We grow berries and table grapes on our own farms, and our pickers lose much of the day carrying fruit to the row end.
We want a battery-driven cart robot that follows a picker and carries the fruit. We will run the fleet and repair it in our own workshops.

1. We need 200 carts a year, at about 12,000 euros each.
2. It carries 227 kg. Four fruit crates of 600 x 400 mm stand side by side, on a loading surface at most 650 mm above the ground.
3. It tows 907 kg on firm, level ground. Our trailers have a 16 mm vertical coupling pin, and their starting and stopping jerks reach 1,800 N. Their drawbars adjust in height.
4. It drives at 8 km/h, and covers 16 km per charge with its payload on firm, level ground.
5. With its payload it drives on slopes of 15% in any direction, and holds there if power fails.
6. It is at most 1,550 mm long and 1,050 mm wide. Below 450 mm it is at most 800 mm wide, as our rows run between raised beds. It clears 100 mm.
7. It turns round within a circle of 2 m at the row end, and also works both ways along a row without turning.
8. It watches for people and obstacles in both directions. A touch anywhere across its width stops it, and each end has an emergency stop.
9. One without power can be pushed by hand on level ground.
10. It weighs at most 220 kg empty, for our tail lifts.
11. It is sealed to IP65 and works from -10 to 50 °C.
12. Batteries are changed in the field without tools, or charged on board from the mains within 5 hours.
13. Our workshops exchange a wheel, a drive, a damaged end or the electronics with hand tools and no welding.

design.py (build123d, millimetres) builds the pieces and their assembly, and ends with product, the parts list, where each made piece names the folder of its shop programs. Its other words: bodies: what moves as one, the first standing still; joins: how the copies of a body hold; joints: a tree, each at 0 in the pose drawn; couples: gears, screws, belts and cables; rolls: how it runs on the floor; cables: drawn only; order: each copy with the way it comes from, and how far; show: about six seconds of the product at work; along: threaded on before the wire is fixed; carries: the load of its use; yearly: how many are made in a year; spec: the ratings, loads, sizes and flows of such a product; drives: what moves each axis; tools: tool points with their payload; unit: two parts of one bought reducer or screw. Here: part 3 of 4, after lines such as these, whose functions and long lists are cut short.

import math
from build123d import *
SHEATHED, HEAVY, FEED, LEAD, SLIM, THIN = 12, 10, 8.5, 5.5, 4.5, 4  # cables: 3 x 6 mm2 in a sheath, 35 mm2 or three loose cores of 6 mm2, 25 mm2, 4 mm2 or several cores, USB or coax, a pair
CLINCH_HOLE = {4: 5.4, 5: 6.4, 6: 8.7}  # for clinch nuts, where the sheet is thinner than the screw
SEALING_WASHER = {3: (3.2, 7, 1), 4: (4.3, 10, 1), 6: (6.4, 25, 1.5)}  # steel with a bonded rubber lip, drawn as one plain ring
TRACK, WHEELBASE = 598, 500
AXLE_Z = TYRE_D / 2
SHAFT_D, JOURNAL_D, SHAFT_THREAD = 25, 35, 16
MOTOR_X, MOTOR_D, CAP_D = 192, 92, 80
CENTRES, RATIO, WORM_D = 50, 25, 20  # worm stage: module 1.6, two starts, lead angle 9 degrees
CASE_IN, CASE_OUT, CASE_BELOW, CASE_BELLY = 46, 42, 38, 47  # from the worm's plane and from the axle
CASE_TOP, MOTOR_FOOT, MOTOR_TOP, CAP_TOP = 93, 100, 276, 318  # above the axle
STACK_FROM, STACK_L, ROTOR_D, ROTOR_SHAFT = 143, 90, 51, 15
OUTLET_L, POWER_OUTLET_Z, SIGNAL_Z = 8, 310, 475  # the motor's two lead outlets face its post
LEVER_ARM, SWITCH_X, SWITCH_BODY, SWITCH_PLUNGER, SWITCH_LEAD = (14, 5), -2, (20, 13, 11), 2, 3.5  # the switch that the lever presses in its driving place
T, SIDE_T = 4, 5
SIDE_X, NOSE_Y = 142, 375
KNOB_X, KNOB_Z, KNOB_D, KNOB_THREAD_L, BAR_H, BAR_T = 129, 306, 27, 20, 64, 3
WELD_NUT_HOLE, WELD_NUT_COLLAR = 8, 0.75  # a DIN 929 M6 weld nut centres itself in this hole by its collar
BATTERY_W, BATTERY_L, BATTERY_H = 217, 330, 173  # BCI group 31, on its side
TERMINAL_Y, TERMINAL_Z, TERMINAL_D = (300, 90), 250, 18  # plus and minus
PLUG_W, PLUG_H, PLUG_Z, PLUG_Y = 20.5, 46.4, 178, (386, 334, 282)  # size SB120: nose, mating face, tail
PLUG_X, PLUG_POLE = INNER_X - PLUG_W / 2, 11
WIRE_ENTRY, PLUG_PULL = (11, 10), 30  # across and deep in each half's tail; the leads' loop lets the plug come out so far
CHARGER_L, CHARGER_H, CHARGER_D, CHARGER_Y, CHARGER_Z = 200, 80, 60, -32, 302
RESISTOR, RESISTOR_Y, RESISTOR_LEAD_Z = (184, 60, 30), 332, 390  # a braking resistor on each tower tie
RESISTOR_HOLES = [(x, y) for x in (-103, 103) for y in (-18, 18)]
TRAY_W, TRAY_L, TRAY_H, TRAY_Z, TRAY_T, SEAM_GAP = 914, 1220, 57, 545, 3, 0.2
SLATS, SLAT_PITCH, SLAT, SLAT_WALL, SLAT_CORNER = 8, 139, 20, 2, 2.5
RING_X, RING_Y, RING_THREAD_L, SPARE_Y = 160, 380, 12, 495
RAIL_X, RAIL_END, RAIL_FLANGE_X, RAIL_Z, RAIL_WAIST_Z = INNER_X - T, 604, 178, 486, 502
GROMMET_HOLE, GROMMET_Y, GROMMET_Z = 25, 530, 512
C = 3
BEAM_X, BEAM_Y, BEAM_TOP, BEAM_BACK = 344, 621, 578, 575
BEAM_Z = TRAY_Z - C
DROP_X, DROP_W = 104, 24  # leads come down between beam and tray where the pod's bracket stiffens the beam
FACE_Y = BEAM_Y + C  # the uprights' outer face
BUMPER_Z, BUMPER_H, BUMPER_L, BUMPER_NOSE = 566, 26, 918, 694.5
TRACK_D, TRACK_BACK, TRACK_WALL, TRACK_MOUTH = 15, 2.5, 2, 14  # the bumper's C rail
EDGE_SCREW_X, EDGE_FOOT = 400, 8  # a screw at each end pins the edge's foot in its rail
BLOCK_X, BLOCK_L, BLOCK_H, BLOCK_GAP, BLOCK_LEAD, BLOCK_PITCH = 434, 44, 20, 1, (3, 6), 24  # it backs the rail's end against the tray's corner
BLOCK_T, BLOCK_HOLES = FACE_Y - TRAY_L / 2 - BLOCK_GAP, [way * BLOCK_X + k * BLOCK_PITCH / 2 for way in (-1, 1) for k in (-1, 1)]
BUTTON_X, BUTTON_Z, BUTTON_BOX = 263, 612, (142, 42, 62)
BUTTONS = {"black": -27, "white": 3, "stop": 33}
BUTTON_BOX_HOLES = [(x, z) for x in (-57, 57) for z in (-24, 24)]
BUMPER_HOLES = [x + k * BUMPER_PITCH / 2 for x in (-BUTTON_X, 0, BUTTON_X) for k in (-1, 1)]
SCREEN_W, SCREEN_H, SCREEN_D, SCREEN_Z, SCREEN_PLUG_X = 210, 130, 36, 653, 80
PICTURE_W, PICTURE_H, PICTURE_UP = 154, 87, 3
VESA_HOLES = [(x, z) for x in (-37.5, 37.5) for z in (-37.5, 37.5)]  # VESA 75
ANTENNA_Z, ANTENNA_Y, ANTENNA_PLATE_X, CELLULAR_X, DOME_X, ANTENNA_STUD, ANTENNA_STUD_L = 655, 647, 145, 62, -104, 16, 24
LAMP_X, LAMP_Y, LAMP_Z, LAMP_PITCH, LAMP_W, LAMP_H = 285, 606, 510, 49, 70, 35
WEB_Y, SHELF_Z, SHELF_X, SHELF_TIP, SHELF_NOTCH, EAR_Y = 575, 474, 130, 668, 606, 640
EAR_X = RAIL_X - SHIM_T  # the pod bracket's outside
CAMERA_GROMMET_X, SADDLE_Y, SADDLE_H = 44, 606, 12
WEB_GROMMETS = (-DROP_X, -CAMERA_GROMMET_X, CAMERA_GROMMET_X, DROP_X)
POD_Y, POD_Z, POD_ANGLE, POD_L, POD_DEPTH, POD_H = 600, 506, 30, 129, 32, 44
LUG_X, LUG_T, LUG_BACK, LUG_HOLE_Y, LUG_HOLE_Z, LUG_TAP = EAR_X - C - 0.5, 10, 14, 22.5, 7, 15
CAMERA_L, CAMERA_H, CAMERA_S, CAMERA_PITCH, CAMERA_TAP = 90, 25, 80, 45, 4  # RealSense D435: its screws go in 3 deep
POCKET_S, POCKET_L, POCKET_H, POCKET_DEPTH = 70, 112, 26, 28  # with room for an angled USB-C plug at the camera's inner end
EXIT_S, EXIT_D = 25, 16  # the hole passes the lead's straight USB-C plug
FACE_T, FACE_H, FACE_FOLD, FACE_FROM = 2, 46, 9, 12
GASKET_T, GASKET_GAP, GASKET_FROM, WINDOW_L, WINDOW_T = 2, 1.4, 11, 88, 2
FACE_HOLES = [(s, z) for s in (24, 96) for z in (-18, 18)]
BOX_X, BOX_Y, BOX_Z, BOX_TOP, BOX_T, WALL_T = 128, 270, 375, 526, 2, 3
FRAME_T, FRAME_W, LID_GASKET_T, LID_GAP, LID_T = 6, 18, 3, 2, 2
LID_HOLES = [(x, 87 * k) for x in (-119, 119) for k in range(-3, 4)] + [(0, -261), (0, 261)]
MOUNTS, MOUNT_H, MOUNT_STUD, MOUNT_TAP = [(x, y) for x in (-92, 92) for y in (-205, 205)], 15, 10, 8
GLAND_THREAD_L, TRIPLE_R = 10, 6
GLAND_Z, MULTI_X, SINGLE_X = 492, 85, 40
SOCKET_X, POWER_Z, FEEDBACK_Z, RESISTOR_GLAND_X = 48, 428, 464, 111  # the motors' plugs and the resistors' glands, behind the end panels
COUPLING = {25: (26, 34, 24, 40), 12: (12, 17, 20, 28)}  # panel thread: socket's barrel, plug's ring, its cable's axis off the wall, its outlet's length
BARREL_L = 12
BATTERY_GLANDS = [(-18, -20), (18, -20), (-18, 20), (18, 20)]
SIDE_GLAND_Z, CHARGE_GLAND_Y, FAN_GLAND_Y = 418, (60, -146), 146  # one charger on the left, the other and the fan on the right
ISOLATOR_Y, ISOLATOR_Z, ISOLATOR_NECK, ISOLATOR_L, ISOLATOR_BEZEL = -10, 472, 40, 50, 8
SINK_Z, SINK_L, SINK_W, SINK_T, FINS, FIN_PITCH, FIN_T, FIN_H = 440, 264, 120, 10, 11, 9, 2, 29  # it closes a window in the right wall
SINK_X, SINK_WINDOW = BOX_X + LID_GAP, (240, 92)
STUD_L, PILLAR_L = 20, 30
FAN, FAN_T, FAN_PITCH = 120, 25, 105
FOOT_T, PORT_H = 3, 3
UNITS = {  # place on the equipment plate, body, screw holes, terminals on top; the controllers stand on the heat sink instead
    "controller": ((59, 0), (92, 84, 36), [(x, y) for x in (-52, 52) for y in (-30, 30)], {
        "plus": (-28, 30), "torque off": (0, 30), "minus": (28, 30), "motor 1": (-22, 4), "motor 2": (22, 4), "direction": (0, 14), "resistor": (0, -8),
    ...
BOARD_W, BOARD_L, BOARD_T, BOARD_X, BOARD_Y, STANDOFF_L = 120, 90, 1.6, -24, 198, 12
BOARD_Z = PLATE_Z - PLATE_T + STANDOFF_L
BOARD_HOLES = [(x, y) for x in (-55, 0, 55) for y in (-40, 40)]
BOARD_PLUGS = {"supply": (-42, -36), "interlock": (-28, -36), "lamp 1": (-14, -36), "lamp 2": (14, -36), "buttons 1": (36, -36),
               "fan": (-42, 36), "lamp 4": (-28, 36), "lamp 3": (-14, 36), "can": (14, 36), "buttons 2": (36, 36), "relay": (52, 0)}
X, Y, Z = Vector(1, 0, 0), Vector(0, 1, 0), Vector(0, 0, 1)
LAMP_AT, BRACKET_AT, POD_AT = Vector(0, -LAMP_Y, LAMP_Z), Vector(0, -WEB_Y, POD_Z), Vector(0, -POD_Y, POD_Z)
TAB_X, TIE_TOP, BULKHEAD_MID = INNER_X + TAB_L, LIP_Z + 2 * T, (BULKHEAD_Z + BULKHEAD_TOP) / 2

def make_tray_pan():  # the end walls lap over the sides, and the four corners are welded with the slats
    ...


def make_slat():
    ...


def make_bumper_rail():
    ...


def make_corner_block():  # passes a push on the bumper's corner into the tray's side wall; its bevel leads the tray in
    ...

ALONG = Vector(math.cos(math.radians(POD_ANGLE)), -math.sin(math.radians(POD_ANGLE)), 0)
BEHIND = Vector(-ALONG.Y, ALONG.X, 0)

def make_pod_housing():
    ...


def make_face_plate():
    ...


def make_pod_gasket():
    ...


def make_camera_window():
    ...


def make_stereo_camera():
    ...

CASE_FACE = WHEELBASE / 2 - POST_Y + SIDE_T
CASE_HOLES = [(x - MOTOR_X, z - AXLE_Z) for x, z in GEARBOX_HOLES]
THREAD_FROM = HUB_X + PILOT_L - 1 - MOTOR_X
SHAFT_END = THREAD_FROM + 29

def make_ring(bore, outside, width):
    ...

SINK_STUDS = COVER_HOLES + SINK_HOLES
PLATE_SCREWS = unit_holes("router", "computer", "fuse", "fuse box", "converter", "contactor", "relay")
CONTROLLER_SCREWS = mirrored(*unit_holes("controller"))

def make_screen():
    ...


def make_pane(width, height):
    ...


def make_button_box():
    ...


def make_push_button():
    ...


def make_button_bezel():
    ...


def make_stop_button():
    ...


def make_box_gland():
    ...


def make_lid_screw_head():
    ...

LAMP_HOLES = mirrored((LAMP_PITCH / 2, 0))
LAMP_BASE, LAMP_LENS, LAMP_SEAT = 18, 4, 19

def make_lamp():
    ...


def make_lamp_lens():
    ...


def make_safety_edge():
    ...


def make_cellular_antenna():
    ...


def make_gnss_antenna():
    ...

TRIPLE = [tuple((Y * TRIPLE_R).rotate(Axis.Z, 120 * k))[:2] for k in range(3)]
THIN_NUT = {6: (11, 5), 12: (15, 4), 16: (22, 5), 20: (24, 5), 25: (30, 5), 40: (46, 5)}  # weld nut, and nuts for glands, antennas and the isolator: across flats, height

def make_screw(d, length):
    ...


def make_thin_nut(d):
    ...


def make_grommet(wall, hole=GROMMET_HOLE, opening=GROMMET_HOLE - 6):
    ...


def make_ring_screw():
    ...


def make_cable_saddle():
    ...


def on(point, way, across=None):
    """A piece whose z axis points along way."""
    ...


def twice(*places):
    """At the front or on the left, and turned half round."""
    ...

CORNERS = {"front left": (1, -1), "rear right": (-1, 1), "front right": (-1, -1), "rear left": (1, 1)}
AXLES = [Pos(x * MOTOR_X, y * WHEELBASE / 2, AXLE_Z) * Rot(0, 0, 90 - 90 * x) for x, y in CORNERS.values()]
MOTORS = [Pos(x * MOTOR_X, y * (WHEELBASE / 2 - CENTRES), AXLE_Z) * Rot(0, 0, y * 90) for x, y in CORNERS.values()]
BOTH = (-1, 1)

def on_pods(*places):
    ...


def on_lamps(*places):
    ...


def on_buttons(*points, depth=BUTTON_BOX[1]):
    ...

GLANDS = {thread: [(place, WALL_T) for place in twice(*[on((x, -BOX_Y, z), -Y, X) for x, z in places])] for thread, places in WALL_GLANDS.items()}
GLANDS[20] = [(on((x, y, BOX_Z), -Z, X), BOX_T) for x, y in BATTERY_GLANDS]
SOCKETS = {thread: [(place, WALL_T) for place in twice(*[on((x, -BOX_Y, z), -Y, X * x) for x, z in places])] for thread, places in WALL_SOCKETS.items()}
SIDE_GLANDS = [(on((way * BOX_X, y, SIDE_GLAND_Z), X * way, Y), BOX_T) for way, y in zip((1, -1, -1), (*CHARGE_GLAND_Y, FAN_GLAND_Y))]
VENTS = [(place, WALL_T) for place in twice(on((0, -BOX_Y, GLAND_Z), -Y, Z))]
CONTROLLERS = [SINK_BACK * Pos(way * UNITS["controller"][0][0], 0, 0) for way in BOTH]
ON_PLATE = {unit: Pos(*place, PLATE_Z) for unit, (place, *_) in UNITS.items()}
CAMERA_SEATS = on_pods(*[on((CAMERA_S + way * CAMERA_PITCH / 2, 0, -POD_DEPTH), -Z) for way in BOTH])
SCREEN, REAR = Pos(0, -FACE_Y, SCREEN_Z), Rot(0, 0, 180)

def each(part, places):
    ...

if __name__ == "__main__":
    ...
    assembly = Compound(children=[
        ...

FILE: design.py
        *each(make_grommet(C), twice(*[on((x, -WEB_Y, POD_Z), Y) for x in WEB_GROMMETS])),  # Pod grommet
        *each(make_cable_saddle(), twice(Pos(0, -SADDLE_Y, BEAM_Z))),  # Cable saddle
        *each(make_bumper_rail(), twice(Pos(0, -FACE_Y, BUMPER_Z))),  # Bumper rail
        *each(make_screw(5, 12), twice(*[on((x, -FACE_Y - TRACK_BACK, BUMPER_Z), -Y) for x in BUMPER_HOLES])),  # Bumper screw
        *each(make_corner_block(), twice(*[Pos(way * BLOCK_X, -FACE_Y, BUMPER_Z) for way in BOTH])),  # Corner block
        *each(make_screw(4, 12), twice(*[on((x, -FACE_Y - TRACK_BACK, BUMPER_Z), -Y) for x in BLOCK_HOLES])),  # Block screw
        *each(make_safety_edge(), twice(Pos(0, -FACE_Y - TRACK_D, BUMPER_Z))),  # Safety edge
        *each(make_screw(4, 12), twice(*[on((way * EDGE_SCREW_X, -FACE_Y, BUMPER_Z), Y) for way in BOTH])),  # Edge screw
        *each(make_pod_housing(), twice(Pos(POD_AT))),  # Pod housing
        *each(make_screw(5, 12), twice(*[on((way * EAR_X, -POD_Y - LUG_HOLE_Y, POD_Z + up * LUG_HOLE_Z), X * way) for way in BOTH for up in BOTH])),  # Pod screw, thread lock
        *each(make_stereo_camera(), on_pods(Pos(CAMERA_S, 0, -POCKET_DEPTH))),  # Stereo camera
        *each(make_grommet(POD_DEPTH - POCKET_DEPTH, EXIT_D, SLIM), on_pods(Pos(EXIT_S, 0, -POD_DEPTH))),  # Camera grommet
        *each(make_ring(*SEALING_WASHER[3]), CAMERA_SEATS),  # Camera sealing washer
        *each(make_screw(3, 8), [seat * Pos(0, 0, SEALING_WASHER[3][2]) for seat in CAMERA_SEATS]),  # Camera screw
        *each(make_pod_gasket(), on_pods(Pos(0, 0, -GASKET_GAP))),  # Pod gasket
        *each(make_camera_window(), on_pods(Pos(CAMERA_S, 0, -WINDOW_T))),  # Camera window
        *each(make_face_plate(), twice(Pos(POD_AT))),  # Face plate
        *each(make_screw(3, 8), on_pods(*[Pos(s, z, FACE_T) for s, z in FACE_HOLES])),  # Face screw
        *each(make_lamp(), on_lamps(Pos())),  # Lamp
        *each(make_lamp_lens(), on_lamps(Pos(0, 0, LAMP_BASE))),  # Lamp lens
        *each(make_screw(4, 25), on_lamps(*[Pos(x, y, LAMP_SEAT) for x, y in LAMP_HOLES])),  # Lamp screw
        *each(make_button_box(), twice(Pos(BUTTON_X, -FACE_Y, BUTTON_Z))),  # Button box
        *each(make_push_button(), on_buttons((BUTTONS["black"], 0))),  # Black button
        *each(make_push_button(), on_buttons((BUTTONS["white"], 0))),  # White button
        *each(make_button_bezel(), on_buttons((BUTTONS["black"], 0), (BUTTONS["white"], 0))),  # Button bezel
        *each(make_stop_button(), on_buttons((BUTTONS["stop"], 0))),  # Emergency stop button
        *each(make_lid_screw_head(), on_buttons(*BUTTON_BOX_HOLES, depth=BUTTON_BOX[1] - 3)),  # Button box fastener
        *each(make_box_gland(), twice(on((BUTTON_X - BUTTON_BOX[0] / 2, -FACE_Y - 16, BUTTON_Z), -X, Z))),  # Button box gland
        *each(make_screw(4, 10), twice(*[on((BUTTON_X + x, -BEAM_Y, BUTTON_Z + z), Y) for x, z in BUTTON_BOX_HOLES])),  # Button box screw
        SCREEN * make_screen(),  # Screen-1
        SCREEN * Pos(0, 2 - SCREEN_D, PICTURE_UP) * make_pane(PICTURE_W, PICTURE_H),  # Screen glass-1
        SCREEN * Pos(62, 2 - SCREEN_D, -56) * make_pane(7, 7),  # Screen pilot lamp-1
        *each(make_screw(4, 8), [on((x, -BEAM_Y, SCREEN_Z + z), Y) for x, z in VESA_HOLES]),  # Screen screw, thread lock
        REAR * Pos(CELLULAR_X, -ANTENNA_Y, ANTENNA_Z) * make_cellular_antenna(),  # Cellular antenna-1
        REAR * Pos(DOME_X, -ANTENNA_Y, ANTENNA_Z) * make_gnss_antenna(),  # GNSS antenna-1
        *each(make_thin_nut(ANTENNA_STUD), [REAR * on((x, -ANTENNA_Y, ANTENNA_Z - C), -Z) for x in (CELLULAR_X, DOME_X)]),  # Antenna nut

        Pos(0, 0, TRAY_Z) * make_tray_pan(),  # Tray pan-1
        *each(make_slat(), [Pos(0, SLAT_PITCH * (k - (SLATS - 1) / 2), TRAY_Z + TRAY_T + SLAT / 2) for k in range(SLATS)]),  # Slat
        *each(make_ring_screw(), [Pos(a * RING_X, b * RING_Y, TRAY_Z + TRAY_T) for a in BOTH for b in BOTH]),  # Ring screw
    ])

# Pieces

GREEN, RED, PALE = "#2f6e35 paint", "#8f231b paint", "#dcdcdc paint"
STEEL = "structural steel S355"  # the cold-forming grade S355MC, which takes a bend radius of one thickness
SHEET_ALUMINIUM = "aluminium 5052-H32"
GEAR_MOTOR = ("right-angle gear motor: brushless 24 V 930 W 3000 rpm, worm gearbox 25:1 on taper roller bearings, freewheel clutch with its lever and lever switch, "
              "spring brake 2.5 N m, magnetic encoder, IP65")
WHEEL = "wheel 14 x 4.50-6, 106 wide on its rim: foam-filled lug tyre on a pressed steel rim, four holes on 101.6"
STATION = "button station IP65 with brass inserts, two push buttons (the black one with two contacts) and a two-channel emergency stop"
BATTERY_SWITCH = "battery isolator switch 300 A, IP67, with its knob"
MONITOR, LAMP, CONNECTOR = "7 inch touch monitor 12 V 8 W, IP65, VESA 75", "oval LED lamp 12 V 3 W, IP67", "two-pole battery connector, size SB120, 240 A"
MOTOR_PLUG = "keyed three-pole connector 60 A, 120 A for 10 s, IP67: panel socket M25 and angled plug"
FEEDBACK_PLUG = "keyed twelve-pole connector M12, 1.5 A, IP67: panel socket and angled plug"


def made(name, material, finish, **more):
    return {name: {"folder": name.lower().replace(" ", "_"), "material": material, "finish": finish, **more}}


def bought(name, what, finish, material, grams, *threads):
    return {name: {"bought": what, "finish": finish, "material": material, "grams": grams, **({"threads": list(threads)} if threads else {})}}


def standard(what, *names, finish="stainless steel"):
    return {name: {"bought": what, "finish": finish} for name in names}


def thread(d, pitch, start, end, male=False):
    return {"male": male, "d": d, "pitch": pitch, "from": list(start), "to": list(end)}


def case_threads(way):
    return [thread(6, 1, (way * x, CASE_FACE, z), (way * x, CASE_FACE + 15, z)) for x, z in CASE_HOLES]


def stem(d, length=GLAND_THREAD_L):
    return thread(d, 1.5, (0, 0, 0), (0, 0, -length), male=True)


def coupling(d, male):
    return thread(COUPLING[d][0], 1, (0, 0, 3), (0, 0, BARREL_L), male)


def nut_thread(d):
    return thread(d, 1.5, (0, 0, 0), (0, 0, THIN_NUT[d][1]))


PIECES = {}

for entry in [
    *[made(name, STEEL, GREEN) for name in ("Floor", "Side plate", "End panel", "Left post", "Right post", "Bulkhead", "Tower tie", "Bay roof", "Battery stop", "Retainer bar", "Hitch plate")],
    *[made(name, STEEL, RED) for name in ("Tray rail", "Carrier beam", "Pod bracket", "Lamp bracket", "Screen upright", "Antenna upright", "Button upright", "Bumper packer")],
    *[made(name, SHEET_ALUMINIUM, PALE) for name in ("Tray pan", "Box tub", "Box end wall", "Box rim", "Box lid", "Fan cover")],
    made("Equipment plate", SHEET_ALUMINIUM, "aluminium"),
    made("Carrier shim", "stainless steel 304", "stainless steel"),
    made("Slat", "aluminium 6061-T6", PALE),
    *[made(name, "aluminium 6061-T6", "aluminium") for name in ("Bumper rail", "Corner block")],
    made("Heat sink", "aluminium 6063-T6", "aluminium"),
    made("Pod housing", "aluminium 6061-T6", RED),
    made("Face plate", SHEET_ALUMINIUM, "#b8453f paint"),
    *[made(name, "foam", "black rubber") for name in ("Pod gasket", "Lid gasket", "Sink gasket")],
    made("Camera window", "acrylic", "clear"),
    made("Battery runner", "PP", "black plastic"),
    made("Battery keeper", "HDPE", "black plastic"),
    made("Hub", "steel C45", "zinc steel"),
    made("Interface board", "FR4", "green plastic"),
    bought("Left gearbox case", GEAR_MOTOR, "#5c5c60 paint", "aluminium", 2900, *case_threads(1)),
    bought("Right gearbox case", GEAR_MOTOR, "#5c5c60 paint", "aluminium", 2900, *case_threads(-1)),
    bought("Freewheel lever", GEAR_MOTOR, "zinc steel", "steel", 65),
    bought("Lever switch", GEAR_MOTOR, "black plastic", "PBT", 10),
    bought("Output shaft", GEAR_MOTOR, "steel", "steel", 1050, thread(SHAFT_THREAD, 2, (THREAD_FROM, 0, 0), (SHAFT_END, 0, 0), male=True)),
    bought("Worm wheel", GEAR_MOTOR, "bronze", "bronze", 580),
    bought("Worm", GEAR_MOTOR, "steel", "steel", 290),
    bought("Worm bearing inner ring", GEAR_MOTOR, "steel", "steel", 20),
    bought("Worm bearing outer ring", GEAR_MOTOR, "steel", "steel", 35),
    bought("Output bearing inner ring", GEAR_MOTOR, "steel", "steel", 80),
    bought("Output bearing outer ring", GEAR_MOTOR, "steel", "steel", 150),
    bought("Rotor bearing inner ring", GEAR_MOTOR, "steel", "steel", 15),
    bought("Rotor bearing outer ring", GEAR_MOTOR, "steel", "steel", 30),
    bought("Shaft seal", GEAR_MOTOR, "black rubber", "rubber NBR", 15),
    bought("Motor housing", GEAR_MOTOR, "#1b1b1d paint", "aluminium", 950),
    bought("Motor stator", GEAR_MOTOR, "copper", "steel", 2900),
    bought("Motor rotor", GEAR_MOTOR, "steel", "steel", 1600),
    bought("Brake disc", GEAR_MOTOR, "dark grey plastic", "steel", 60),
    bought("Motor brake", GEAR_MOTOR, "zinc steel", "steel", 450),
    bought("Encoder", GEAR_MOTOR, "black plastic", "PBT", 20),
    bought("Motor cap", GEAR_MOTOR, "#1b1b1d paint", "aluminium", 100),
    bought("Tyre", WHEEL, "black rubber", "rubber", 5400),
    bought("Rim", WHEEL, "#b5362b paint", "steel", 1200),
    bought("Key", "parallel key DIN 6885 A 8x7x40", "steel", "steel", 17),
    bought("Hub washer", "washer DIN 7349 M16", "zinc steel", "steel", 48),
    bought("Battery", "LiFePO4 battery 12.8 V 100 Ah 1280 Wh, group 31, IP65, with a 250 A protection board, "
           "a 100 W heater that the charger feeds below 5 C, also in series, thermistor and terminal boots", "#0c0c0c plastic", "ABS", 11500),
    bought("Battery plug", CONNECTOR, "#555558 plastic", "PC", 110),
    bought("Battery socket", CONNECTOR, "#555558 plastic", "PC", 110),
    bought("Charger", "sealed battery charger 24 V 13 A, IP67, with a fused, earthed and capped inlet, and an interlock contact that opens on mains", "#1478c8 paint", "aluminium", 1900),
    bought("Motor controller", "dual brushless motor controller 24 V 2 x 120 A, with a battery current limit, a brake chopper of 30 V 40 A, CAN, encoder inputs, "
           "safe torque off, safe direction and creep speed inputs, and low-side brake outputs", "#26262a paint", "aluminium", 550),
    bought("Braking resistor", "aluminium-clad braking resistor 0.75 ohm 300 W, 1200 W for 10 s, IP65, with a thermal fuse and silicone leads", "aluminium", "aluminium", 750),
    bought("Main fuse", "bolt-down fuse 250 A 32 V in its holder", "black plastic", "PA6", 120),
    bought("Converter", "DC-DC converter 24 V to 12 V 12 A", "aluminium", "aluminium", 260),
    bought("Contactor", "sealed contactor 350 A with precharge and a mirror contact, coil 24 V 2 W with its suppressor", "black plastic", "PA6", 400),
    bought("Fuse box", "blade fuse box 3 x 20 A and 5 A, with a minus bus of 250 A", "dark grey plastic", "PA6", 160),
    bought("Computer", "fanless vision computer 12 V 40 W with graphics processor, inertial sensor and 256 GB", "#3a3d42 paint", "aluminium", 1300),
    bought("Safety relay", "configurable two-channel safety relay 12 V with inputs for two edges, stop loop, lever loop, hold-to-run buttons and feedback, "
           "a status output, two direction outputs and four force-guided outputs of 6 A", "yellow plastic", "PA6", 150),
    bought("Router", "4G router with RTK receiver, 12 V 5 W over its network cable", "#3a3d42 paint", "aluminium", 130),
    bought("Isolator switch", BATTERY_SWITCH, "black plastic", "PA6", 160, stem(ISOLATOR_NECK)),
    bought("Isolator knob", BATTERY_SWITCH, "#e0201c plastic", "PA6", 12),
    bought("Isolator nut", "lock nut M40 x 1.5", "black plastic", "PA6", 3.5, nut_thread(ISOLATOR_NECK)),
    bought("Fan", "fan 120 x 25, 12 V 6 W, IP68", "black plastic", "PBT", 190),
    bought("Stereo camera", "stereo camera with three imagers, 5 V 3 W, with an angled USB-C lead", "#c9c9cc paint", "aluminium", 75,
           *[thread(3, 0.5, (x, 0, 0), (x, 0, CAMERA_TAP)) for x in (-CAMERA_PITCH / 2, CAMERA_PITCH / 2)]),
    bought("Lamp", LAMP, "black plastic", "PC", 45),
    bought("Lamp lens", LAMP, "#4a4a4c plastic", "PC", 8),
    bought("Screen", MONITOR, "#c8c8c8 paint", "aluminium", 950, *[thread(4, 0.7, (x, 0, z), (x, -8, z)) for x, z in VESA_HOLES]),
    bought("Screen glass", MONITOR, "#5cb0ff plastic", "glass", 50),
    bought("Screen pilot lamp", MONITOR, "#0a6a12 plastic", "PC", 0.1),
    bought("Button box", STATION, "#ecea1c plastic", "PC", 190, *[thread(4, 0.7, (x, 0, z), (x, -8, z)) for x, z in BUTTON_BOX_HOLES]),
    bought("Black button", STATION, "black plastic", "PA6", 25),
    bought("White button", STATION, "#e6d8d8 plastic", "PA6", 25),
    bought("Button bezel", STATION, "#ecea1c plastic", "PA6", 2),
    bought("Emergency stop button", STATION, "#f0201c plastic", "PA6", 50),
    bought("Button box fastener", STATION, "stainless steel", "stainless steel", 0.5),
    bought("Button box gland", STATION, "black plastic", "PA6", 8),
    bought("Safety edge", "pressure-sensitive safety edge 26 x 55, 8.2 kilohm, with closed ends", "black rubber", "rubber EPDM", 750),
    bought("Cellular antenna", "4G and Wi-Fi antenna, IP67, stud M16", "#e4e4e4 plastic", "ASA", 260, stem(ANTENNA_STUD, ANTENNA_STUD_L)),
    bought("GNSS antenna", "dual-band GNSS antenna, IP67, stud M16", "#e4e4e4 plastic", "ASA", 150, stem(ANTENNA_STUD, ANTENNA_STUD_L)),
    bought("Antenna nut", "thin nut M16 x 1.5", "stainless steel", "stainless steel", 9, nut_thread(ANTENNA_STUD)),
    bought("Triple gland", "cable gland M25 x 1.5 with a slit insert for three cables of 4.5, IP68", "#2a2626 plastic", "PA6", 22, stem(25)),
    bought("Power gland", "cable gland M20 x 1.5, IP68", "black plastic", "PA6", 13, stem(20)),
    bought("Signal gland", "cable gland M12 x 1.5, IP68", "#3c4042 plastic", "PA6", 4, stem(12)),
    bought("Side gland", "cable gland M12 x 1.5 in nickel-plated brass, IP68", "stainless steel", "brass", 18, stem(12)),
    bought("Motor socket", MOTOR_PLUG, "black plastic", "PA6", 35, stem(25), coupling(25, True)),
    bought("Motor plug", MOTOR_PLUG, "black plastic", "PA6", 60, coupling(25, False)),
    bought("Feedback socket", FEEDBACK_PLUG, "stainless steel", "brass", 16, stem(12), coupling(12, True)),
    bought("Feedback plug", FEEDBACK_PLUG, "black plastic", "PA6", 14, coupling(12, False)),
    bought("Vent", "membrane vent M20 x 1.5, IP68", "#2a2626 plastic", "PA6", 8, stem(20)),
    *[bought(f"{name} gland nut", f"gland lock nut M{d} x 1.5", "black plastic", "PA6", grams, nut_thread(d)) for name, d, grams in (("Triple", 25, 2), ("Power", 20, 1.5), ("Signal", 12, 0.5))],
    bought("Rail grommet", "grommet for a hole of 25 in a wall of 4", "black rubber", "rubber EPDM", 2),
    bought("Pod grommet", "grommet for a hole of 25 in a wall of 3", "black rubber", "rubber EPDM", 2),
    bought("Camera grommet", "slit sealing grommet for a hole of 16 in a wall of 4 and a cable of 4.5, IP66", "black rubber", "rubber EPDM", 2),
    bought("Cable saddle", "self-adhesive cable saddle", "grey plastic", "PA6", 3),
    bought("Rubber mount", "bobbin mount 25 x 15, M6 male and female", "black rubber", "rubber NR", 22,
           thread(6, 1, (0, 0, 0), (0, 0, -MOUNT_STUD), male=True), thread(6, 1, (0, 0, MOUNT_H), (0, 0, MOUNT_H - MOUNT_TAP))),
    bought("Retainer knob", "thumb screw M6 x 20 with a knob of 27 and a locking patch", "#e0201c plastic", "steel", 16, thread(6, 1, (0, 0, 0), (0, 0, -KNOB_THREAD_L), male=True)),
    bought("Ring screw", "thumb screw M6 x 12 with a folding ring and a locking patch", "stainless steel", "stainless steel", 16, thread(6, 1, (0, 0, 0), (0, 0, -RING_THREAD_L), male=True)),
    bought("Weld nut", "hexagon weld nut DIN 929 M6", GREEN, "steel", 3, thread(6, 1, (0, 0, -WELD_NUT_COLLAR), (0, 0, THIN_NUT[6][1]))),
    bought("Wide washer", "washer DIN 7349 M4", "stainless steel", "stainless steel", 1.2),
    *[bought(name, "spacer ring 4.3 x 8 x 2", "stainless steel", "stainless steel", 0.6) for name in ("Lid spacer", "Sink spacer")],
    bought("Cover pillar, thread lock", "hexagon pillar M4 x 30, tapped through", "stainless steel", "stainless steel", 7, thread(4, 0.7, (0, 0, 0), (0, 0, PILLAR_L))),
    *[bought(f"{name} sealing washer", f"sealing washer M{d}, stainless with a bonded EPDM lip", "stainless steel", "stainless steel", grams)
      for name, d, grams in (("Camera", 3, 0.2), ("Lid", 4, 0.5), ("Mount", 6, 5))],
    bought("Cable cleat", "cleat for two cables of 10", "black plastic", "PA6", 11),
    bought("Battery pad", "self-adhesive pad of closed-cell foam 40 x 40 x 12", "black rubber", "foam", 3),
    # Screws without thread lock or a lock nut are bought with a nylon patch, as the liquid would craze plastics and glue seals
    standard("ISO7380 M3x8", "Face screw", "Camera screw", "Board screw"),
    standard("ISO7380 M4x8", "Plate screw, thread lock", "Resistor screw, thread lock", "Controller screw, thread lock", "Cover screw, thread lock", "Screen screw, thread lock"),
    standard("ISO7380 M4x10", "Button box screw"),
    standard("ISO7380 M4x12", "Lid screw", "Edge screw", "Block screw"),
    standard("ISO7380 M4x16", "Runner screw, thread lock"),
    standard("ISO7380 M4x25", "Lamp screw", "Socket screw", "Keeper screw, thread lock"),
    standard("ISO7380 M4x35", "Fan screw"),
    standard("ISO7380 M5x8", "Charger screw, thread lock"),
    standard("ISO7380 M5x12", "Pod screw, thread lock", "Bumper screw"),
    standard("ISO7380 M6x16", "Mount screw", "Carrier screw, thread lock"),
    standard("ISO7380 M6x16", "Gearbox screw, thread lock", finish="blackened steel"),
    standard("ISO7380 M8x16", "Hitch screw, thread lock"),
    standard("ISO7380 M8x20", "Rail screw"),
    standard("ISO4017 M10x16", "Wheel bolt, thread lock", finish="zinc steel"),
    standard("ISO10511 M4", "Sink nut", "Fan nut"),
    standard("ISO7040 M8", "Rail nut"),
    standard("ISO7040 M16", "Hub nut", finish="zinc steel"),
    *[standard(f"CLINCH M{d}", f"Clinch nut M{d}", finish="zinc steel") for d in CLINCH_HOLE],
    standard("STUD M4x20", "Sink stud"),
    standard("STANDOFF M3x12", "Standoff"),
]:
    PIECES.update(entry)


# Copies by name

def batch(name, count, k=0):
    """The k-th run of so many copies of a piece."""
    return [f"{name}-{k * count + n + 1}" for n in range(count)]


def one(name, k=0):
    return f"{name}-{k + 1}"


CASES = batch("Left gearbox case", 2) + batch("Right gearbox case", 2)
POSTS = batch("Left post", 2) + batch("Right post", 2)
MASTS = ["Screen upright-1", "Antenna upright-1"]
ENDS, SIDES = (-Y, Y), (X, -X)
CLINCHED = {**{one("Pod bracket", k): batch("Clinch nut M6", 4, k) for k in (0, 1)},
            **{sheet: batch("Clinch nut M6", 2, 4 + k) for k, sheet in enumerate(batch("Bulkhead", 2) + batch("Tray rail", 2))},
            **{one("Carrier beam", k): batch("Clinch nut M5", len(BUMPER_HOLES), k) for k in (0, 1)},
            **{one("Lamp bracket", k): batch("Clinch nut M4", 2, k) for k in range(4)}}


def output_parts(k):
    return [one("Output shaft", k), one("Worm wheel", k), *batch("Output bearing inner ring", 2, k)]


def rotor_parts(k):
    return [one("Motor rotor", k), one("Worm", k), one("Brake disc", k), *batch("Worm bearing inner ring", 2, k), *batch("Rotor bearing inner ring", 2, k)]


def fixed_parts(k):
    return [CASES[k], *[one(name, k) for name in ("Motor housing", "Motor stator", "Motor brake", "Encoder", "Motor cap", "Shaft seal", "Freewheel lever", "Lever switch")],
            *batch("Output bearing outer ring", 2, k), *batch("Worm bearing outer ring", 2, k), *batch("Rotor bearing outer ring", 2, k)]


def wheel_parts(k):
    return [*output_parts(k), *[one(name, k) for name in ("Key", "Hub", "Hub washer", "Hub nut", "Rim", "Tyre")], *batch("Wheel bolt, thread lock", 4, k)]


# MIG welds in the steel, TIG welds in the aluminium. The tray pan's four corners are welded too, which no pair of pieces can say
JOINS = [
    ["Battery stop-1", "Floor-1", "weld"],
    *[[plate, other, "weld"] for plate in batch("Side plate", 2) for other in ("Floor-1", "Bay roof-1", *batch("Bulkhead", 2), *batch("End panel", 2), *batch("Tower tie", 2))],
    *[[one("Tower tie", k), one("End panel", k), "weld"] for k in (0, 1)],
    *[["Bay roof-1", bulkhead, "weld"] for bulkhead in batch("Bulkhead", 2)],
    *[[post, one("Side plate", x < 0), "weld"] for post, (x, _) in zip(POSTS, CORNERS.values())],
    *[[one("Carrier beam", k), other, "weld"] for k in (0, 1)
      for other in (one("Pod bracket", k), *batch("Lamp bracket", 2, k), MASTS[k], one("Button upright", k), one("Bumper packer", k))],
    *[[wall, other, "weld"] for wall in batch("Box end wall", 2) for other in ("Box tub-1", "Box rim-1")], ["Box rim-1", "Box tub-1", "weld"],
    *[[slat, "Tray pan-1", "weld"] for slat in batch("Slat", SLATS)],
    *[[nut, one("End panel", k), "weld"] for k in (0, 1) for nut in batch("Weld nut", 2, k)],
    *[[nut, sheet, "press"] for sheet, nuts in CLINCHED.items() for nut in nuts],
    *[[stud, "Box tub-1", "press"] for stud in batch("Sink stud", len(SINK_STUDS))],
    *[[standoff, "Equipment plate-1", "press"] for standoff in batch("Standoff", len(BOARD_HOLES))],
    *[[pad, "Battery stop-1", "glue"] for pad in batch("Battery pad", 4)],
    *[[one("Camera window", k), one("Face plate", k // 2), "glue"] for k in range(4)],
    *[[one("Pod gasket", k), one("Pod housing", k // 2), "glue"] for k in range(4)],  # self-adhesive
    *[[one("Cable saddle", k), one("Carrier beam", k), "glue"] for k in (0, 1)],
    *[[one("Safety edge", k), one("Bumper rail", k), "snap"] for k in (0, 1)],
    *[[grommet, one(wall, k), "snap"] for name, count, wall in (("Rail grommet", 2, "Tray rail"), ("Pod grommet", len(WEB_GROMMETS), "Pod bracket"), ("Camera grommet", 2, "Pod housing"))
      for k in (0, 1) for grommet in batch(name, count, k)],
]


# Order of assembly

def put(copies, way=None, travel=30):
    step = {"put": [copies] if isinstance(copies, str) else list(copies)}
    return {**step, "from": [round(v, 4) for v in way], "travel": travel} if way is not None else step


def group(name, steps, way, travel):
    return [{"group": name, "steps": steps}, put("@" + name, way, travel)]


def by_ends(name, count, way, travel=30):
    """Copies at the front, which come from way, then those turned half round."""
    return [put(batch(name, count, k), way.rotate(Axis.Z, 180 * k), travel) for k in (0, 1)]


def clinched(sheet, nuts_from, way, travel):
    """A sheet gets its clinch nuts before it is welded or screwed in."""
    return group(sheet.lower(), [put(sheet), put(CLINCHED[sheet], nuts_from, 40)], way, travel)


def axis_of(place):
    return Plane(place).z_dir


def by_path(copy, *moves):
    return {"put": [copy], "path": [[round(v, 4) for v in move] for move in moves]}


def from_inside(copy, inward, travel=34, aside=()):
    """Down through the open top of the box, aside if its place is under the rim, then outward to its wall."""
    return by_path(copy, inward * travel, *aside, Z * 170)


def fitting_steps(name, fittings, nut, first=0):
    for k, (place, _) in enumerate(fittings):
        out, x = axis_of(place), place.position.X
        yield put(one(name, k), out, 14)
        yield from_inside(one(nut, first + k), -out, aside=[X * -math.copysign(FRAME_W, x)] * math.isclose(abs(x), RESISTOR_GLAND_X))


def plug_steps(name, fittings):
    """A plug comes on its lead from the motor's side, between box and tower, steps round its socket and is pushed on."""
    for k, (place, _) in enumerate(fittings):
        out, aside = axis_of(place), Plane(place).x_dir
        yield by_path(one(name, k), out * BARREL_L, aside * 36, out * -(BARREL_L + 1.5), aside * 120)


def drive_steps():
    for k, (x, y) in enumerate(CORNERS.values()):
        yield {"put": fixed_parts(k) + rotor_parts(k) + output_parts(k), "path": [[0, -y * (SIDE_T + 1), 0], [x * 120, 0, 0]]}  # on to its spigots
        yield put(batch("Gearbox screw, thread lock", 6, k), Y * y, 20)


def box_steps():
    yield put("Box tub-1")
    yield put(batch("Sink stud", len(SINK_STUDS)), X, STUD_L + 4)
    yield from by_ends("Box end wall", 1, -Y)
    yield put("Box rim-1", Z)
    yield from fitting_steps("Triple gland", GLANDS[25], "Triple gland nut")
    yield from fitting_steps("Power gland", GLANDS[20], "Power gland nut")
    yield from fitting_steps("Vent", VENTS, "Power gland nut", len(GLANDS[20]))
    yield from fitting_steps("Signal gland", GLANDS[12], "Signal gland nut")
    yield from fitting_steps("Side gland", SIDE_GLANDS, "Signal gland nut", len(GLANDS[12]))
    yield from fitting_steps("Motor socket", SOCKETS[25], "Triple gland nut", len(GLANDS[25]))
    yield from fitting_steps("Feedback socket", SOCKETS[12], "Signal gland nut", len(GLANDS[12] + SIDE_GLANDS))


def electronics_steps():
    units = ["Router-1", "Computer-1", "Main fuse-1", "Fuse box-1", "Converter-1", "Contactor-1", "Safety relay-1"]
    yield from group("plate", [put("Equipment plate-1"), put(batch("Standoff", len(BOARD_HOLES)), -Z, 16), put(units, Z), put(batch("Plate screw, thread lock", len(PLATE_SCREWS)), Z, 12),
                               put("Interface board-1", Z), put(batch("Board screw", len(BOARD_HOLES)), Z, 10)], Z, 170)
    yield put(batch("Mount screw", 4), Z, 20)
    yield put(["Isolator switch-1", "Isolator knob-1"], X, 60)
    yield from_inside("Isolator nut-1", -X, ISOLATOR_L + 6)
    yield from (put("Sink gasket-1", -X), put(batch("Sink spacer", len(SINK_STUDS)), -X))
    yield from group("drives", [put("Heat sink-1"), put(batch("Motor controller", 2), X), put(batch("Controller screw, thread lock", len(CONTROLLER_SCREWS)), X, 12)], -X, 120)
    yield from (put(batch("Sink nut", 4), -X, 40), put(batch("Cover pillar, thread lock", 4), -X, 40))
    yield from group("fan", [put("Fan cover-1"), put("Fan-1", X, 45), put(batch("Fan screw", 4), -X, 40), put(batch("Fan nut", 4), X, 20)], -X, 40)
    yield put(batch("Cover screw, thread lock", 4), -X, 12)
    yield from (*plug_steps("Motor plug", SOCKETS[25]), *plug_steps("Feedback plug", SOCKETS[12]))


def pod_steps(k):
    faces = {n: axis_of(on_pods(Pos())[n]) for n in (2 * k, 2 * k + 1)}
    yield put(one("Pod housing", k))
    for n, out in faces.items():
        yield put(one("Camera grommet", n), -out, 10)
        yield put(one("Stereo camera", n), out, 38)
        yield put(batch("Camera sealing washer", 2, n), -out, 10)
        yield put(batch("Camera screw", 2, n), -out, 10)
        yield put(one("Pod gasket", n), out, 5)
    yield from group(f"face {k + 1}", [put(one("Face plate", k)), *[put(one("Camera window", n), -out, 5) for n, out in faces.items()]], ENDS[k], 80)
    for n, out in faces.items():
        yield put(batch("Face screw", 4, n), out, 10)


def carrier_steps(k):
    out, left = ENDS[k], SIDES[k]
    beam, bracket = one("Carrier beam", k), one("Pod bracket", k)
    yield from (put(beam), put(CLINCHED[beam], -out, 60))
    yield from group(bracket.lower(), [put(bracket), put(CLINCHED[bracket][:2], left, 8), put(CLINCHED[bracket][2:], -left, 8)], -Z, 30)
    for hanger in batch("Lamp bracket", 2, k):
        yield from clinched(hanger, -out, -Z, 30)
    yield put([MASTS[k], one("Button upright", k), one("Bumper packer", k)], out)
    yield put(batch("Pod grommet", len(WEB_GROMMETS), k), -out, 10)
    yield put(one("Cable saddle", k), -Z, 8)
    yield from group(f"pod {k + 1}", list(pod_steps(k)), out, 100)
    for n, way in enumerate((-left, left)):
        yield put(batch("Pod screw, thread lock", 2, 2 * k + n), way, 15)
        yield put([one("Lamp", 2 * k + n), one("Lamp lens", 2 * k + n)], out, 50)
    yield put(batch("Lamp screw", 4, k), out)
    yield put(one("Bumper rail", k), out)
    yield put(batch("Bumper screw", len(BUMPER_HOLES), k), out, 20)
    yield from (put(batch("Corner block", 2, k), -out, 15), put(batch("Block screw", len(BLOCK_HOLES), k), out, 25))
    yield put(one("Safety edge", k), out, 15)
    yield put(batch("Edge screw", 2, k), -out, 15)
    yield put([*[one(name, k) for name in ("Button box", "Black button", "White button", "Emergency stop button", "Button box gland")],
               *batch("Button bezel", 2, k), *batch("Button box fastener", 4, k)], out)
    yield put(batch("Button box screw", 4, k), -out, 12)
    if k == 0:
        yield put(["Screen-1", "Screen glass-1", "Screen pilot lamp-1"], out)
        yield put(batch("Screen screw, thread lock", 4), -out, 12)
    else:
        yield put(["Cellular antenna-1", "GNSS antenna-1"], Z)
        yield put(batch("Antenna nut", 2), -Z, 25)


def wheel_steps():
    for k, (x, _) in enumerate(CORNERS.values()):
        yield put(one("Key", k), Z, 10)
        for names, travel in ((["Hub"], 95), (["Hub washer"], 32), (["Hub nut"], 26), (["Rim", "Tyre"], 130)):
            yield put([one(name, k) for name in names], X * x, travel)
        yield put(batch("Wheel bolt, thread lock", 4, k), X * x, 55)


def chassis_steps():
    yield from (put("Floor-1"), put("Battery stop-1", Z), put("Side plate-1", X))
    for k, sheet in enumerate(batch("Bulkhead", 2)):
        yield from group(sheet.lower(), [put(sheet), {"put": CLINCHED[sheet], "path": [[0, 0, -8], list(ENDS[k] * -40)]}], -X, 30)
    yield from (put("Bay roof-1", -X, 2 * TAB_X), put(batch("Tower tie", 2), -X), put("Side plate-2", -X), *by_ends("Left post", 1, X), *by_ends("Right post", 1, -X))
    for k, out in enumerate(ENDS):
        yield from group(f"panel {k + 1}", [put(one("End panel", k)), put(batch("Weld nut", 2, k), -out, 40)], out, 40)


def bay_steps():
    yield from (*by_ends("Battery pad", 2, -Y, 10), put(batch("Battery runner", 2), Z, 10), *by_ends("Battery keeper", 1, -Y, 160))
    yield from (put(batch("Wide washer", 8), Z, 20), put(batch("Runner screw, thread lock", 8), Z, 20))
    yield from (put(batch("Wide washer", 2, 4), -Y, 170), put(batch("Wide washer", 2, 5), Y, 170), *by_ends("Keeper screw, thread lock", 2, -Y, 170))
    yield from (put("Hitch plate-1", -Z), put(batch("Hitch screw, thread lock", 4), -Z, 15))
    yield from (*by_ends("Battery socket", 1, -Y, 100), *by_ends("Cable cleat", 1, X), *by_ends("Socket screw", 3, X))
    yield from (put(batch("Braking resistor", 2), Z, 110), put(batch("Resistor screw, thread lock", 2 * len(RESISTOR_HOLES)), Z, 12))  # on thermal paste


# Chassis, carriers, box and tray are each powder coated after their last weld, before anything is screwed on; that has no step
ORDER = [
    *chassis_steps(), *bay_steps(), *by_ends("Charger", 1, X), *by_ends("Charger screw, thread lock", 4, X, 14), *drive_steps(),
    put(batch("Rubber mount", 4), Z, 14), put(batch("Mount sealing washer", 4), Z), *group("box", list(box_steps()), Z, 200), *electronics_steps(),
    *[step for rail in batch("Tray rail", 2) for step in clinched(rail, -Z, Z, 140)],
    *by_ends("Rail screw", 4, X, 24), *by_ends("Rail nut", 4, -X, 16), *by_ends("Rail grommet", 2, X, 12),
    *[step for k in (0, 1) for step in (*group(f"carrier {k + 1}", list(carrier_steps(k)), ENDS[k], 60), put(batch("Carrier shim", 2, k), -Z, 70),
                                        put(batch("Carrier screw, thread lock", 2, 2 * k), -SIDES[k], 20), put(batch("Carrier screw, thread lock", 2, 2 * k + 1), SIDES[k], 20))],
    # the leads are laid and connected here, before the lid goes on; they have no steps of their own
    put("Lid gasket-1", Z), put(batch("Lid spacer", len(LID_HOLES)), Z), put("Box lid-1", Z), *[put(batch(name, len(LID_HOLES)), Z) for name in ("Lid sealing washer", "Lid screw")],
    *wheel_steps(),
    *by_ends("Battery", 1, -Y, 345), *by_ends("Battery plug", 1, -Y, PLUG_PULL), *by_ends("Retainer bar", 1, -Y), *by_ends("Retainer knob", 2, -Y, KNOB_THREAD_L + 4),
    *group("tray", [put("Tray pan-1"), put(batch("Slat", SLATS), Z, 60)], Z, 190), put(batch("Ring screw", 4), Z, 16),
]


# Harness

BEND, DRIP = 3.3, 16  # radius of a cable's bends, in diameters; how far a lead sags before its gland
PLUS, MINUS = "red rubber", "black rubber"


def lead(d, *corners, finish="black rubber"):
    """A cable along straight runs, rounded at each corner."""
    points = [Vector(corner) for corner in corners]
    runs = [(b - a).normalized() for a, b in zip(points, points[1:])]
    through = [(points[0], runs[0])]
    for corner, before, after in zip(points[1:], runs, runs[1:]):
        back = max(1, BEND * d * math.tan(math.radians(before.get_angle(after)) / 2))
        through += [(corner - before * back, before), (corner + after * back, after)]
    through.append((points[-1], runs[-1]))
    return {"d": d, "finish": finish, "through": [["frame", [round(v, 2) for v in point], [round(v, 4) for v in way]] for point, way in through]}


def at_end(k, *points):
    return [Vector(point).rotate(Axis.Z, 180 * k) for point in points]


def port(unit, name, k=0):
    _, size, _, ports = UNITS[unit]
    return ((CONTROLLERS[k] if unit == "controller" else ON_PLATE[unit]) * Pos(*ports[name], size[2] + PORT_H)).position


def header(name):
    return Vector(BOARD_X, BOARD_Y, BOARD_Z + BOARD_T) + Vector(BOARD_PLUGS[name])


def out_of(name, k, reach):
    """Straight out of a controller's terminal, toward the middle of the box."""
    start = port("controller", name, k)
    return [start, start + X * reach]


def down_to(terminal, z):
    return [(terminal.X, terminal.Y, z), terminal]


def arch(d, start, end, z, finish="black rubber"):
    return lead(d, *down_to(start, z)[::-1], *down_to(end, z), finish=finish)


def into_box(d, k, outside, x, z, terminal, run_z):
    """From a carrier through a drip loop and a gland of the end wall, and on under the lid to its terminal."""
    way = at_end(k, *outside, (x, -BOX_Y - 130, z + 4), (x, -BOX_Y - 75, z - DRIP), (x, -BOX_Y - 40, z), (x, 30 - BOX_Y, z))
    if terminal.Y * way[-1].Y < 0:
        return lead(d, *way, *at_end(k, (x, 70 - BOX_Y, run_z)), *down_to(terminal, run_z))
    return lead(d, *way, *down_to(terminal, z))


def carrier_leads(k):
    """Leads with moulded plugs lie in the slit inserts of the large glands; those through the small ones get their contacts or ferrules inside."""
    gap_y, mast_x, button_x, behind_web = -(BEAM_Y - C + TRAY_L / 2) / 2, DROP_X - 5, DROP_X + 4, 16 - WEB_Y
    (_, top), _, (off, low) = TRIPLE
    for n, way in enumerate(BOTH):
        plug = ALONG * EXIT_S + BEHIND * (POCKET_DEPTH - 4)
        turn = plug + BEHIND * ((MULTI_X - off - plug.X) / BEHIND.X)
        yield into_box(SLIM, k, [POD_AT + Vector(way * p.X, p.Y) for p in (plug, turn)], way * (MULTI_X - off), GLAND_Z + low, port("computer", f"camera {2 * k + n + 1}"), 508)
        lamp = [(LAMP_X, 5 - LAMP_Y, LAMP_Z), (LAMP_X, -BEAM_BACK - 8, LAMP_Z), (LAMP_X - 40, -BEAM_BACK - 8, BEAM_Z - 4), (RAIL_FLANGE_X + 22, -BEAM_BACK - 8, BEAM_Z - 4),
                (RAIL_FLANGE_X, -GROMMET_Y, GROMMET_Z - 5), (button_x, -GROMMET_Y, GROMMET_Z - 5)]
        yield into_box(SLIM, k, [(way * x, y, z) for x, y, z in lamp], way * (MULTI_X + off), GLAND_Z + low, header(f"lamp {2 * k + n + 1}"), 514)
        if k == 0:
            foot, terminal = SCREEN_Z - 43, port("computer", ("video", "screen")[n])
            mast = [(SCREEN_PLUG_X, gap_y, foot), (SCREEN_PLUG_X, gap_y, foot - 10), (mast_x, gap_y, BUMPER_Z)]
        else:
            stud, foot, terminal = abs((DOME_X, CELLULAR_X)[n]), ANTENNA_Z - ANTENNA_STUD_L, port("router", ("gnss", "cellular")[n])
            mast = [(stud, -ANTENNA_Y, foot), (stud, -ANTENNA_Y, foot - 12), (mast_x, gap_y, BEAM_TOP + 16)]
        mast += [(mast_x, gap_y, POD_Z), (mast_x, behind_web, POD_Z)]
        yield into_box(SLIM, k, [(way * a, b, c) for a, b, c in mast], way * MULTI_X, GLAND_Z + top, terminal, 503)
    gland_x, over = BUTTON_X - BUTTON_BOX[0] / 2 - 13, POD_Z + 16
    buttons = [(gland_x, -FACE_Y - 16, BUTTON_Z), (gland_x - 10, -FACE_Y - 16, BUTTON_Z), (button_x, gap_y, BEAM_TOP + 8), (button_x, gap_y, POD_Z + 4), (button_x, behind_web, POD_Z + 4),
               (mast_x, -GROMMET_Y, over), (SINGLE_X, 70 - GROMMET_Y, over)]
    yield into_box(LEAD, k, buttons, SINGLE_X, GLAND_Z, header(f"buttons {k + 1}"), 520)
    nose, under = -FACE_Y - TRACK_D - 9, BEAM_Z - SADDLE_H / 2
    edge = [(0, nose, BUMPER_Z - BUMPER_H / 2 + 2), (0, nose, under), (0, 30 - WEB_Y, under)]
    yield into_box(LEAD, k, edge, -SINGLE_X, GLAND_Z, port("relay", f"edge {k + 1}"), 502)

def motor_leads():
    """The power lead climbs behind the post and the feedback lead hangs in a loop, so both plugs come off with the motor in its place."""
    inside, motor_y = BOX_Y - GLAND_THREAD_L, WHEELBASE / 2 - CENTRES
    (_, _, power_axis, power_outlet), (_, _, signal_axis, signal_outlet) = COUPLING[25], COUPLING[12]
    power_y, signal_y, loop_x, loop_y, loop_z = BOX_Y + power_axis, BOX_Y + signal_axis, MOTOR_X - 40, BOX_Y, POWER_Z - 10
    power = [(MOTOR_X, motor_y + MOTOR_D / 2 + OUTLET_L, POWER_OUTLET_Z), (MOTOR_X, power_y, POWER_OUTLET_Z), (MOTOR_X, power_y, POWER_Z), (SOCKET_X + power_outlet, power_y, POWER_Z)]
    signal = [(MOTOR_X, motor_y + CAP_D / 2 + OUTLET_L, SIGNAL_Z), (MOTOR_X, loop_y, SIGNAL_Z), (MOTOR_X, loop_y, loop_z), (loop_x, loop_y, loop_z),
              (loop_x, signal_y, FEEDBACK_Z), (SOCKET_X + signal_outlet, signal_y, FEEDBACK_Z)]
    switch_x, on_case, on_motor = MOTOR_X + SWITCH_X, motor_y - CASE_OUT - SWITCH_LEAD, motor_y - MOTOR_D / 2 - SWITCH_LEAD
    lever = [(switch_x, on_case, AXLE_Z - LEVER_ARM[0] / 2 - SWITCH_PLUNGER), (switch_x, on_case, AXLE_Z + 20), (MOTOR_X, on_motor, AXLE_Z + CASE_TOP - 10), (MOTOR_X, on_motor, SIGNAL_Z - 5)]
    for x, y in CORNERS.values():
        for d, corners in ((SHEATHED, power), (LEAD, signal), (THIN, lever)):
            yield lead(d, *[(x * a, y * b, c) for a, b, c in corners])
        k, channel, socket_x = y > 0, 1 + (x * y < 0), x * SOCKET_X
        phases, feedback = out_of(f"motor {channel}", k, 36), out_of(f"feedback {channel}", k, 16)
        yield lead(HEAVY, *phases, (socket_x, y * (inside - 62), phases[1].Z), (socket_x, y * (inside - 24), POWER_Z), (socket_x, y * inside, POWER_Z))
        socket = [(socket_x, y * (inside - 24), FEEDBACK_Z), (socket_x, y * inside, FEEDBACK_Z)]
        yield lead(THIN, *feedback, (feedback[1].X, feedback[1].Y, FEEDBACK_Z - 4), *socket)
        for name, run_z in (("brakes", FEEDBACK_Z + 34), ("levers", FEEDBACK_Z + 46)):
            yield lead(THIN, *down_to(port("relay", name), run_z if y < 0 else FEEDBACK_Z)[::-1], *[(socket_x, -120, run_z)] * (y < 0), *socket)


def resistor_leads():
    """Each controller's chopper has the resistor at its own end."""
    for k in (0, 1):
        for way, finish in zip(BOTH, (MINUS, PLUS)):
            x, z, run_z = way * RESISTOR_GLAND_X, RESISTOR_LEAD_Z, 456 + 3 * way
            outside = at_end(k, (way * RESISTOR[0] / 2, -RESISTOR_Y, z), (x, -RESISTOR_Y, z), (x, 36 - BOX_Y, z), (x, 36 - BOX_Y, run_z))
            start, out = out_of("resistor", k, 56 if outside[-1].X > 0 else 24)
            yield lead(LEAD, *outside, (out.X, out.Y * 2.5, run_z), out, start, finish=finish)


def supply_leads():
    stud_x, post_x = BOX_X - BOX_T - ISOLATOR_L, -BATTERY_W / 2 - 7
    switch_in, switch_out = (stud_x, ISOLATOR_Y - 12, ISOLATOR_Z), (stud_x, ISOLATOR_Y + 12, ISOLATOR_Z)
    onward = [[(*BATTERY_GLANDS[0], ISOLATOR_Z), switch_in], [(*BATTERY_GLANDS[1], 446), *down_to(port("fuse", "in"), 446)],
              [(*BATTERY_GLANDS[3], 458), *down_to(port("fuse", "out"), 458)], [(*BATTERY_GLANDS[2], 450), *down_to(port("fuse box", "minus"), 450)]]
    for k in (0, 1):
        for n, (way, finish) in enumerate(((1, PLUS), (-1, MINUS))):
            high, z, (x, y) = TERMINAL_Z + 8 + 16 * n, PLUG_Z + way * PLUG_POLE, BATTERY_GLANDS[n]
            bight = -PLUG_Y[0] - PLUG_PULL / 2 - BEND * HEAVY - 14 * n  # the loop rolls along as the plug comes out
            yield lead(HEAVY, *at_end(k, (post_x, -TERMINAL_Y[n] - TERMINAL_D / 2, TERMINAL_Z), (-PLUG_X, -TERMINAL_Y[n] - 70, high), (-PLUG_X, bight, high), (-PLUG_X, bight, z),
                                      (-PLUG_X, WIRE_ENTRY[1] - PLUG_Y[0], z)), finish=finish)
            yield lead(HEAVY, *at_end(k, (-PLUG_X, -PLUG_Y[2] - WIRE_ENTRY[1], z), (-PLUG_X, y, z), (x, y, z)), *onward[2 * k + n], finish=finish)
        out_x, out_y, y, z = SIDE_X + CHARGER_D / 2, CHARGER_Y + CHARGER_L / 2 + 8, abs(CHARGE_GLAND_Y[k]), SIDE_GLAND_Z
        climb = [(out_x, y, CHARGER_Z + 10)] if y > out_y else [(out_x, out_y + 24, CHARGER_Z + 10), (out_x, out_y + 24, z - 40)]
        terminal = port("fuse box", f"charger {k + 1}")
        yield lead(LEAD, *at_end(k, (out_x, out_y, CHARGER_Z + 10), *climb, (out_x, y, z), (BOX_X - 28, y, z), (BOX_X - 28, y, 462)), *down_to(terminal, 462))
        yield arch(THIN, terminal, header("interlock"), 432 + 5 * k)
        yield lead(FEED, *out_of("plus", k, 32), *down_to(port("contactor", "out"), 496), finish=PLUS)
        yield lead(FEED, *out_of("minus", k, 32), *down_to(port("fuse box", "minus"), 490), finish=MINUS)
    yield lead(HEAVY, switch_out, (24, switch_out[1], ISOLATOR_Z), *down_to(port("contactor", "in"), ISOLATOR_Z), finish=PLUS)
    yield lead(LEAD, switch_in, (stud_x - 24, switch_in[1], ISOLATOR_Z), *down_to(port("fuse box", "battery"), 486), finish=PLUS)
    yield lead(LEAD, switch_out, (stud_x - 34, switch_out[1], ISOLATOR_Z), *down_to(port("fuse box", "switched"), 484), finish=PLUS)
    yield arch(LEAD, port("fuse box", "converter"), port("converter", "in"), 438)
    yield arch(LEAD, port("converter", "computer"), port("computer", "power"), 500)
    yield arch(THIN, port("converter", "board"), header("supply"), 432)


def stop_leads():
    yield arch(THIN, port("fuse box", "relay"), port("relay", "supply"), 484, PLUS)
    yield arch(LEAD, header("relay"), port("relay", "board"), 446)
    yield arch(THIN, port("relay", "contactor"), port("contactor", "coil and mirror"), 452)
    for k in (0, 1):
        yield lead(THIN, *out_of("torque off", k, 24), *down_to(port("relay", "torque off"), 504))
        yield lead(THIN, *out_of("direction", k, 42), *down_to(port("relay", "direction"), 512))


def control_leads():
    last = out_of("can out", 1, 18)
    yield lead(THIN, *last, last[1] + Z * 28, *down_to(header("can"), last[1].Z + 28))
    yield lead(THIN, *out_of("can out", 0, 24), *out_of("can in", 1, 24)[::-1])
    first = out_of("can in", 0, 18)
    yield lead(THIN, *first, first[1] + Z * 42, *down_to(port("computer", "can"), first[1].Z + 42))
    yield arch(THIN, port("router", "network"), port("computer", "network"), 470)
    fan_x, y, z, foot = -(SINK_X + SINK_T + PILLAR_L + 10), FAN_GLAND_Y, SIDE_GLAND_Z, SINK_Z - FAN / 2
    yield lead(LEAD, (fan_x, 40, foot), (fan_x, 40, foot - 20), (fan_x, y, foot - 20), (fan_x, y, z), (26 - BOX_X, y, z), *down_to(header("fan"), z))


product = {
    "name": "Follow-me farm cart robot",
    "yearly": 200,
    "pieces": PIECES,
    "bodies": {"frame": ["Floor-1"],
               **{f"{name} wheel": wheel_parts(k) for k, name in enumerate(CORNERS)},
               **{f"{name} rotor": rotor_parts(k) for k, name in enumerate(CORNERS)}},
    "joins": JOINS,
    "joints": [*[{"name": f"{name} wheel", "type": "hinge", "on": "frame", "moves": f"{name} wheel", "at": list(axle.position), "axis": [1, 0, 0]} for name, axle in zip(CORNERS, AXLES)],
               *[{"name": f"{name} rotor", "type": "hinge", "on": "frame", "moves": f"{name} rotor", "at": list(motor.position + Z * STACK_FROM), "axis": [0, 0, 1]}
                 for name, motor in zip(CORNERS, MOTORS)]],
    # Each rotor drives its wheel through the worm; the couple is written from the wheel's side
    "couples": [{"follows": f"{name} rotor", "drive": f"{name} wheel", "ratio": RATIO * y, "between": [one("Worm", k), one("Worm wheel", k)], "unit": True}
                for k, (name, (_, y)) in enumerate(CORNERS.items())],
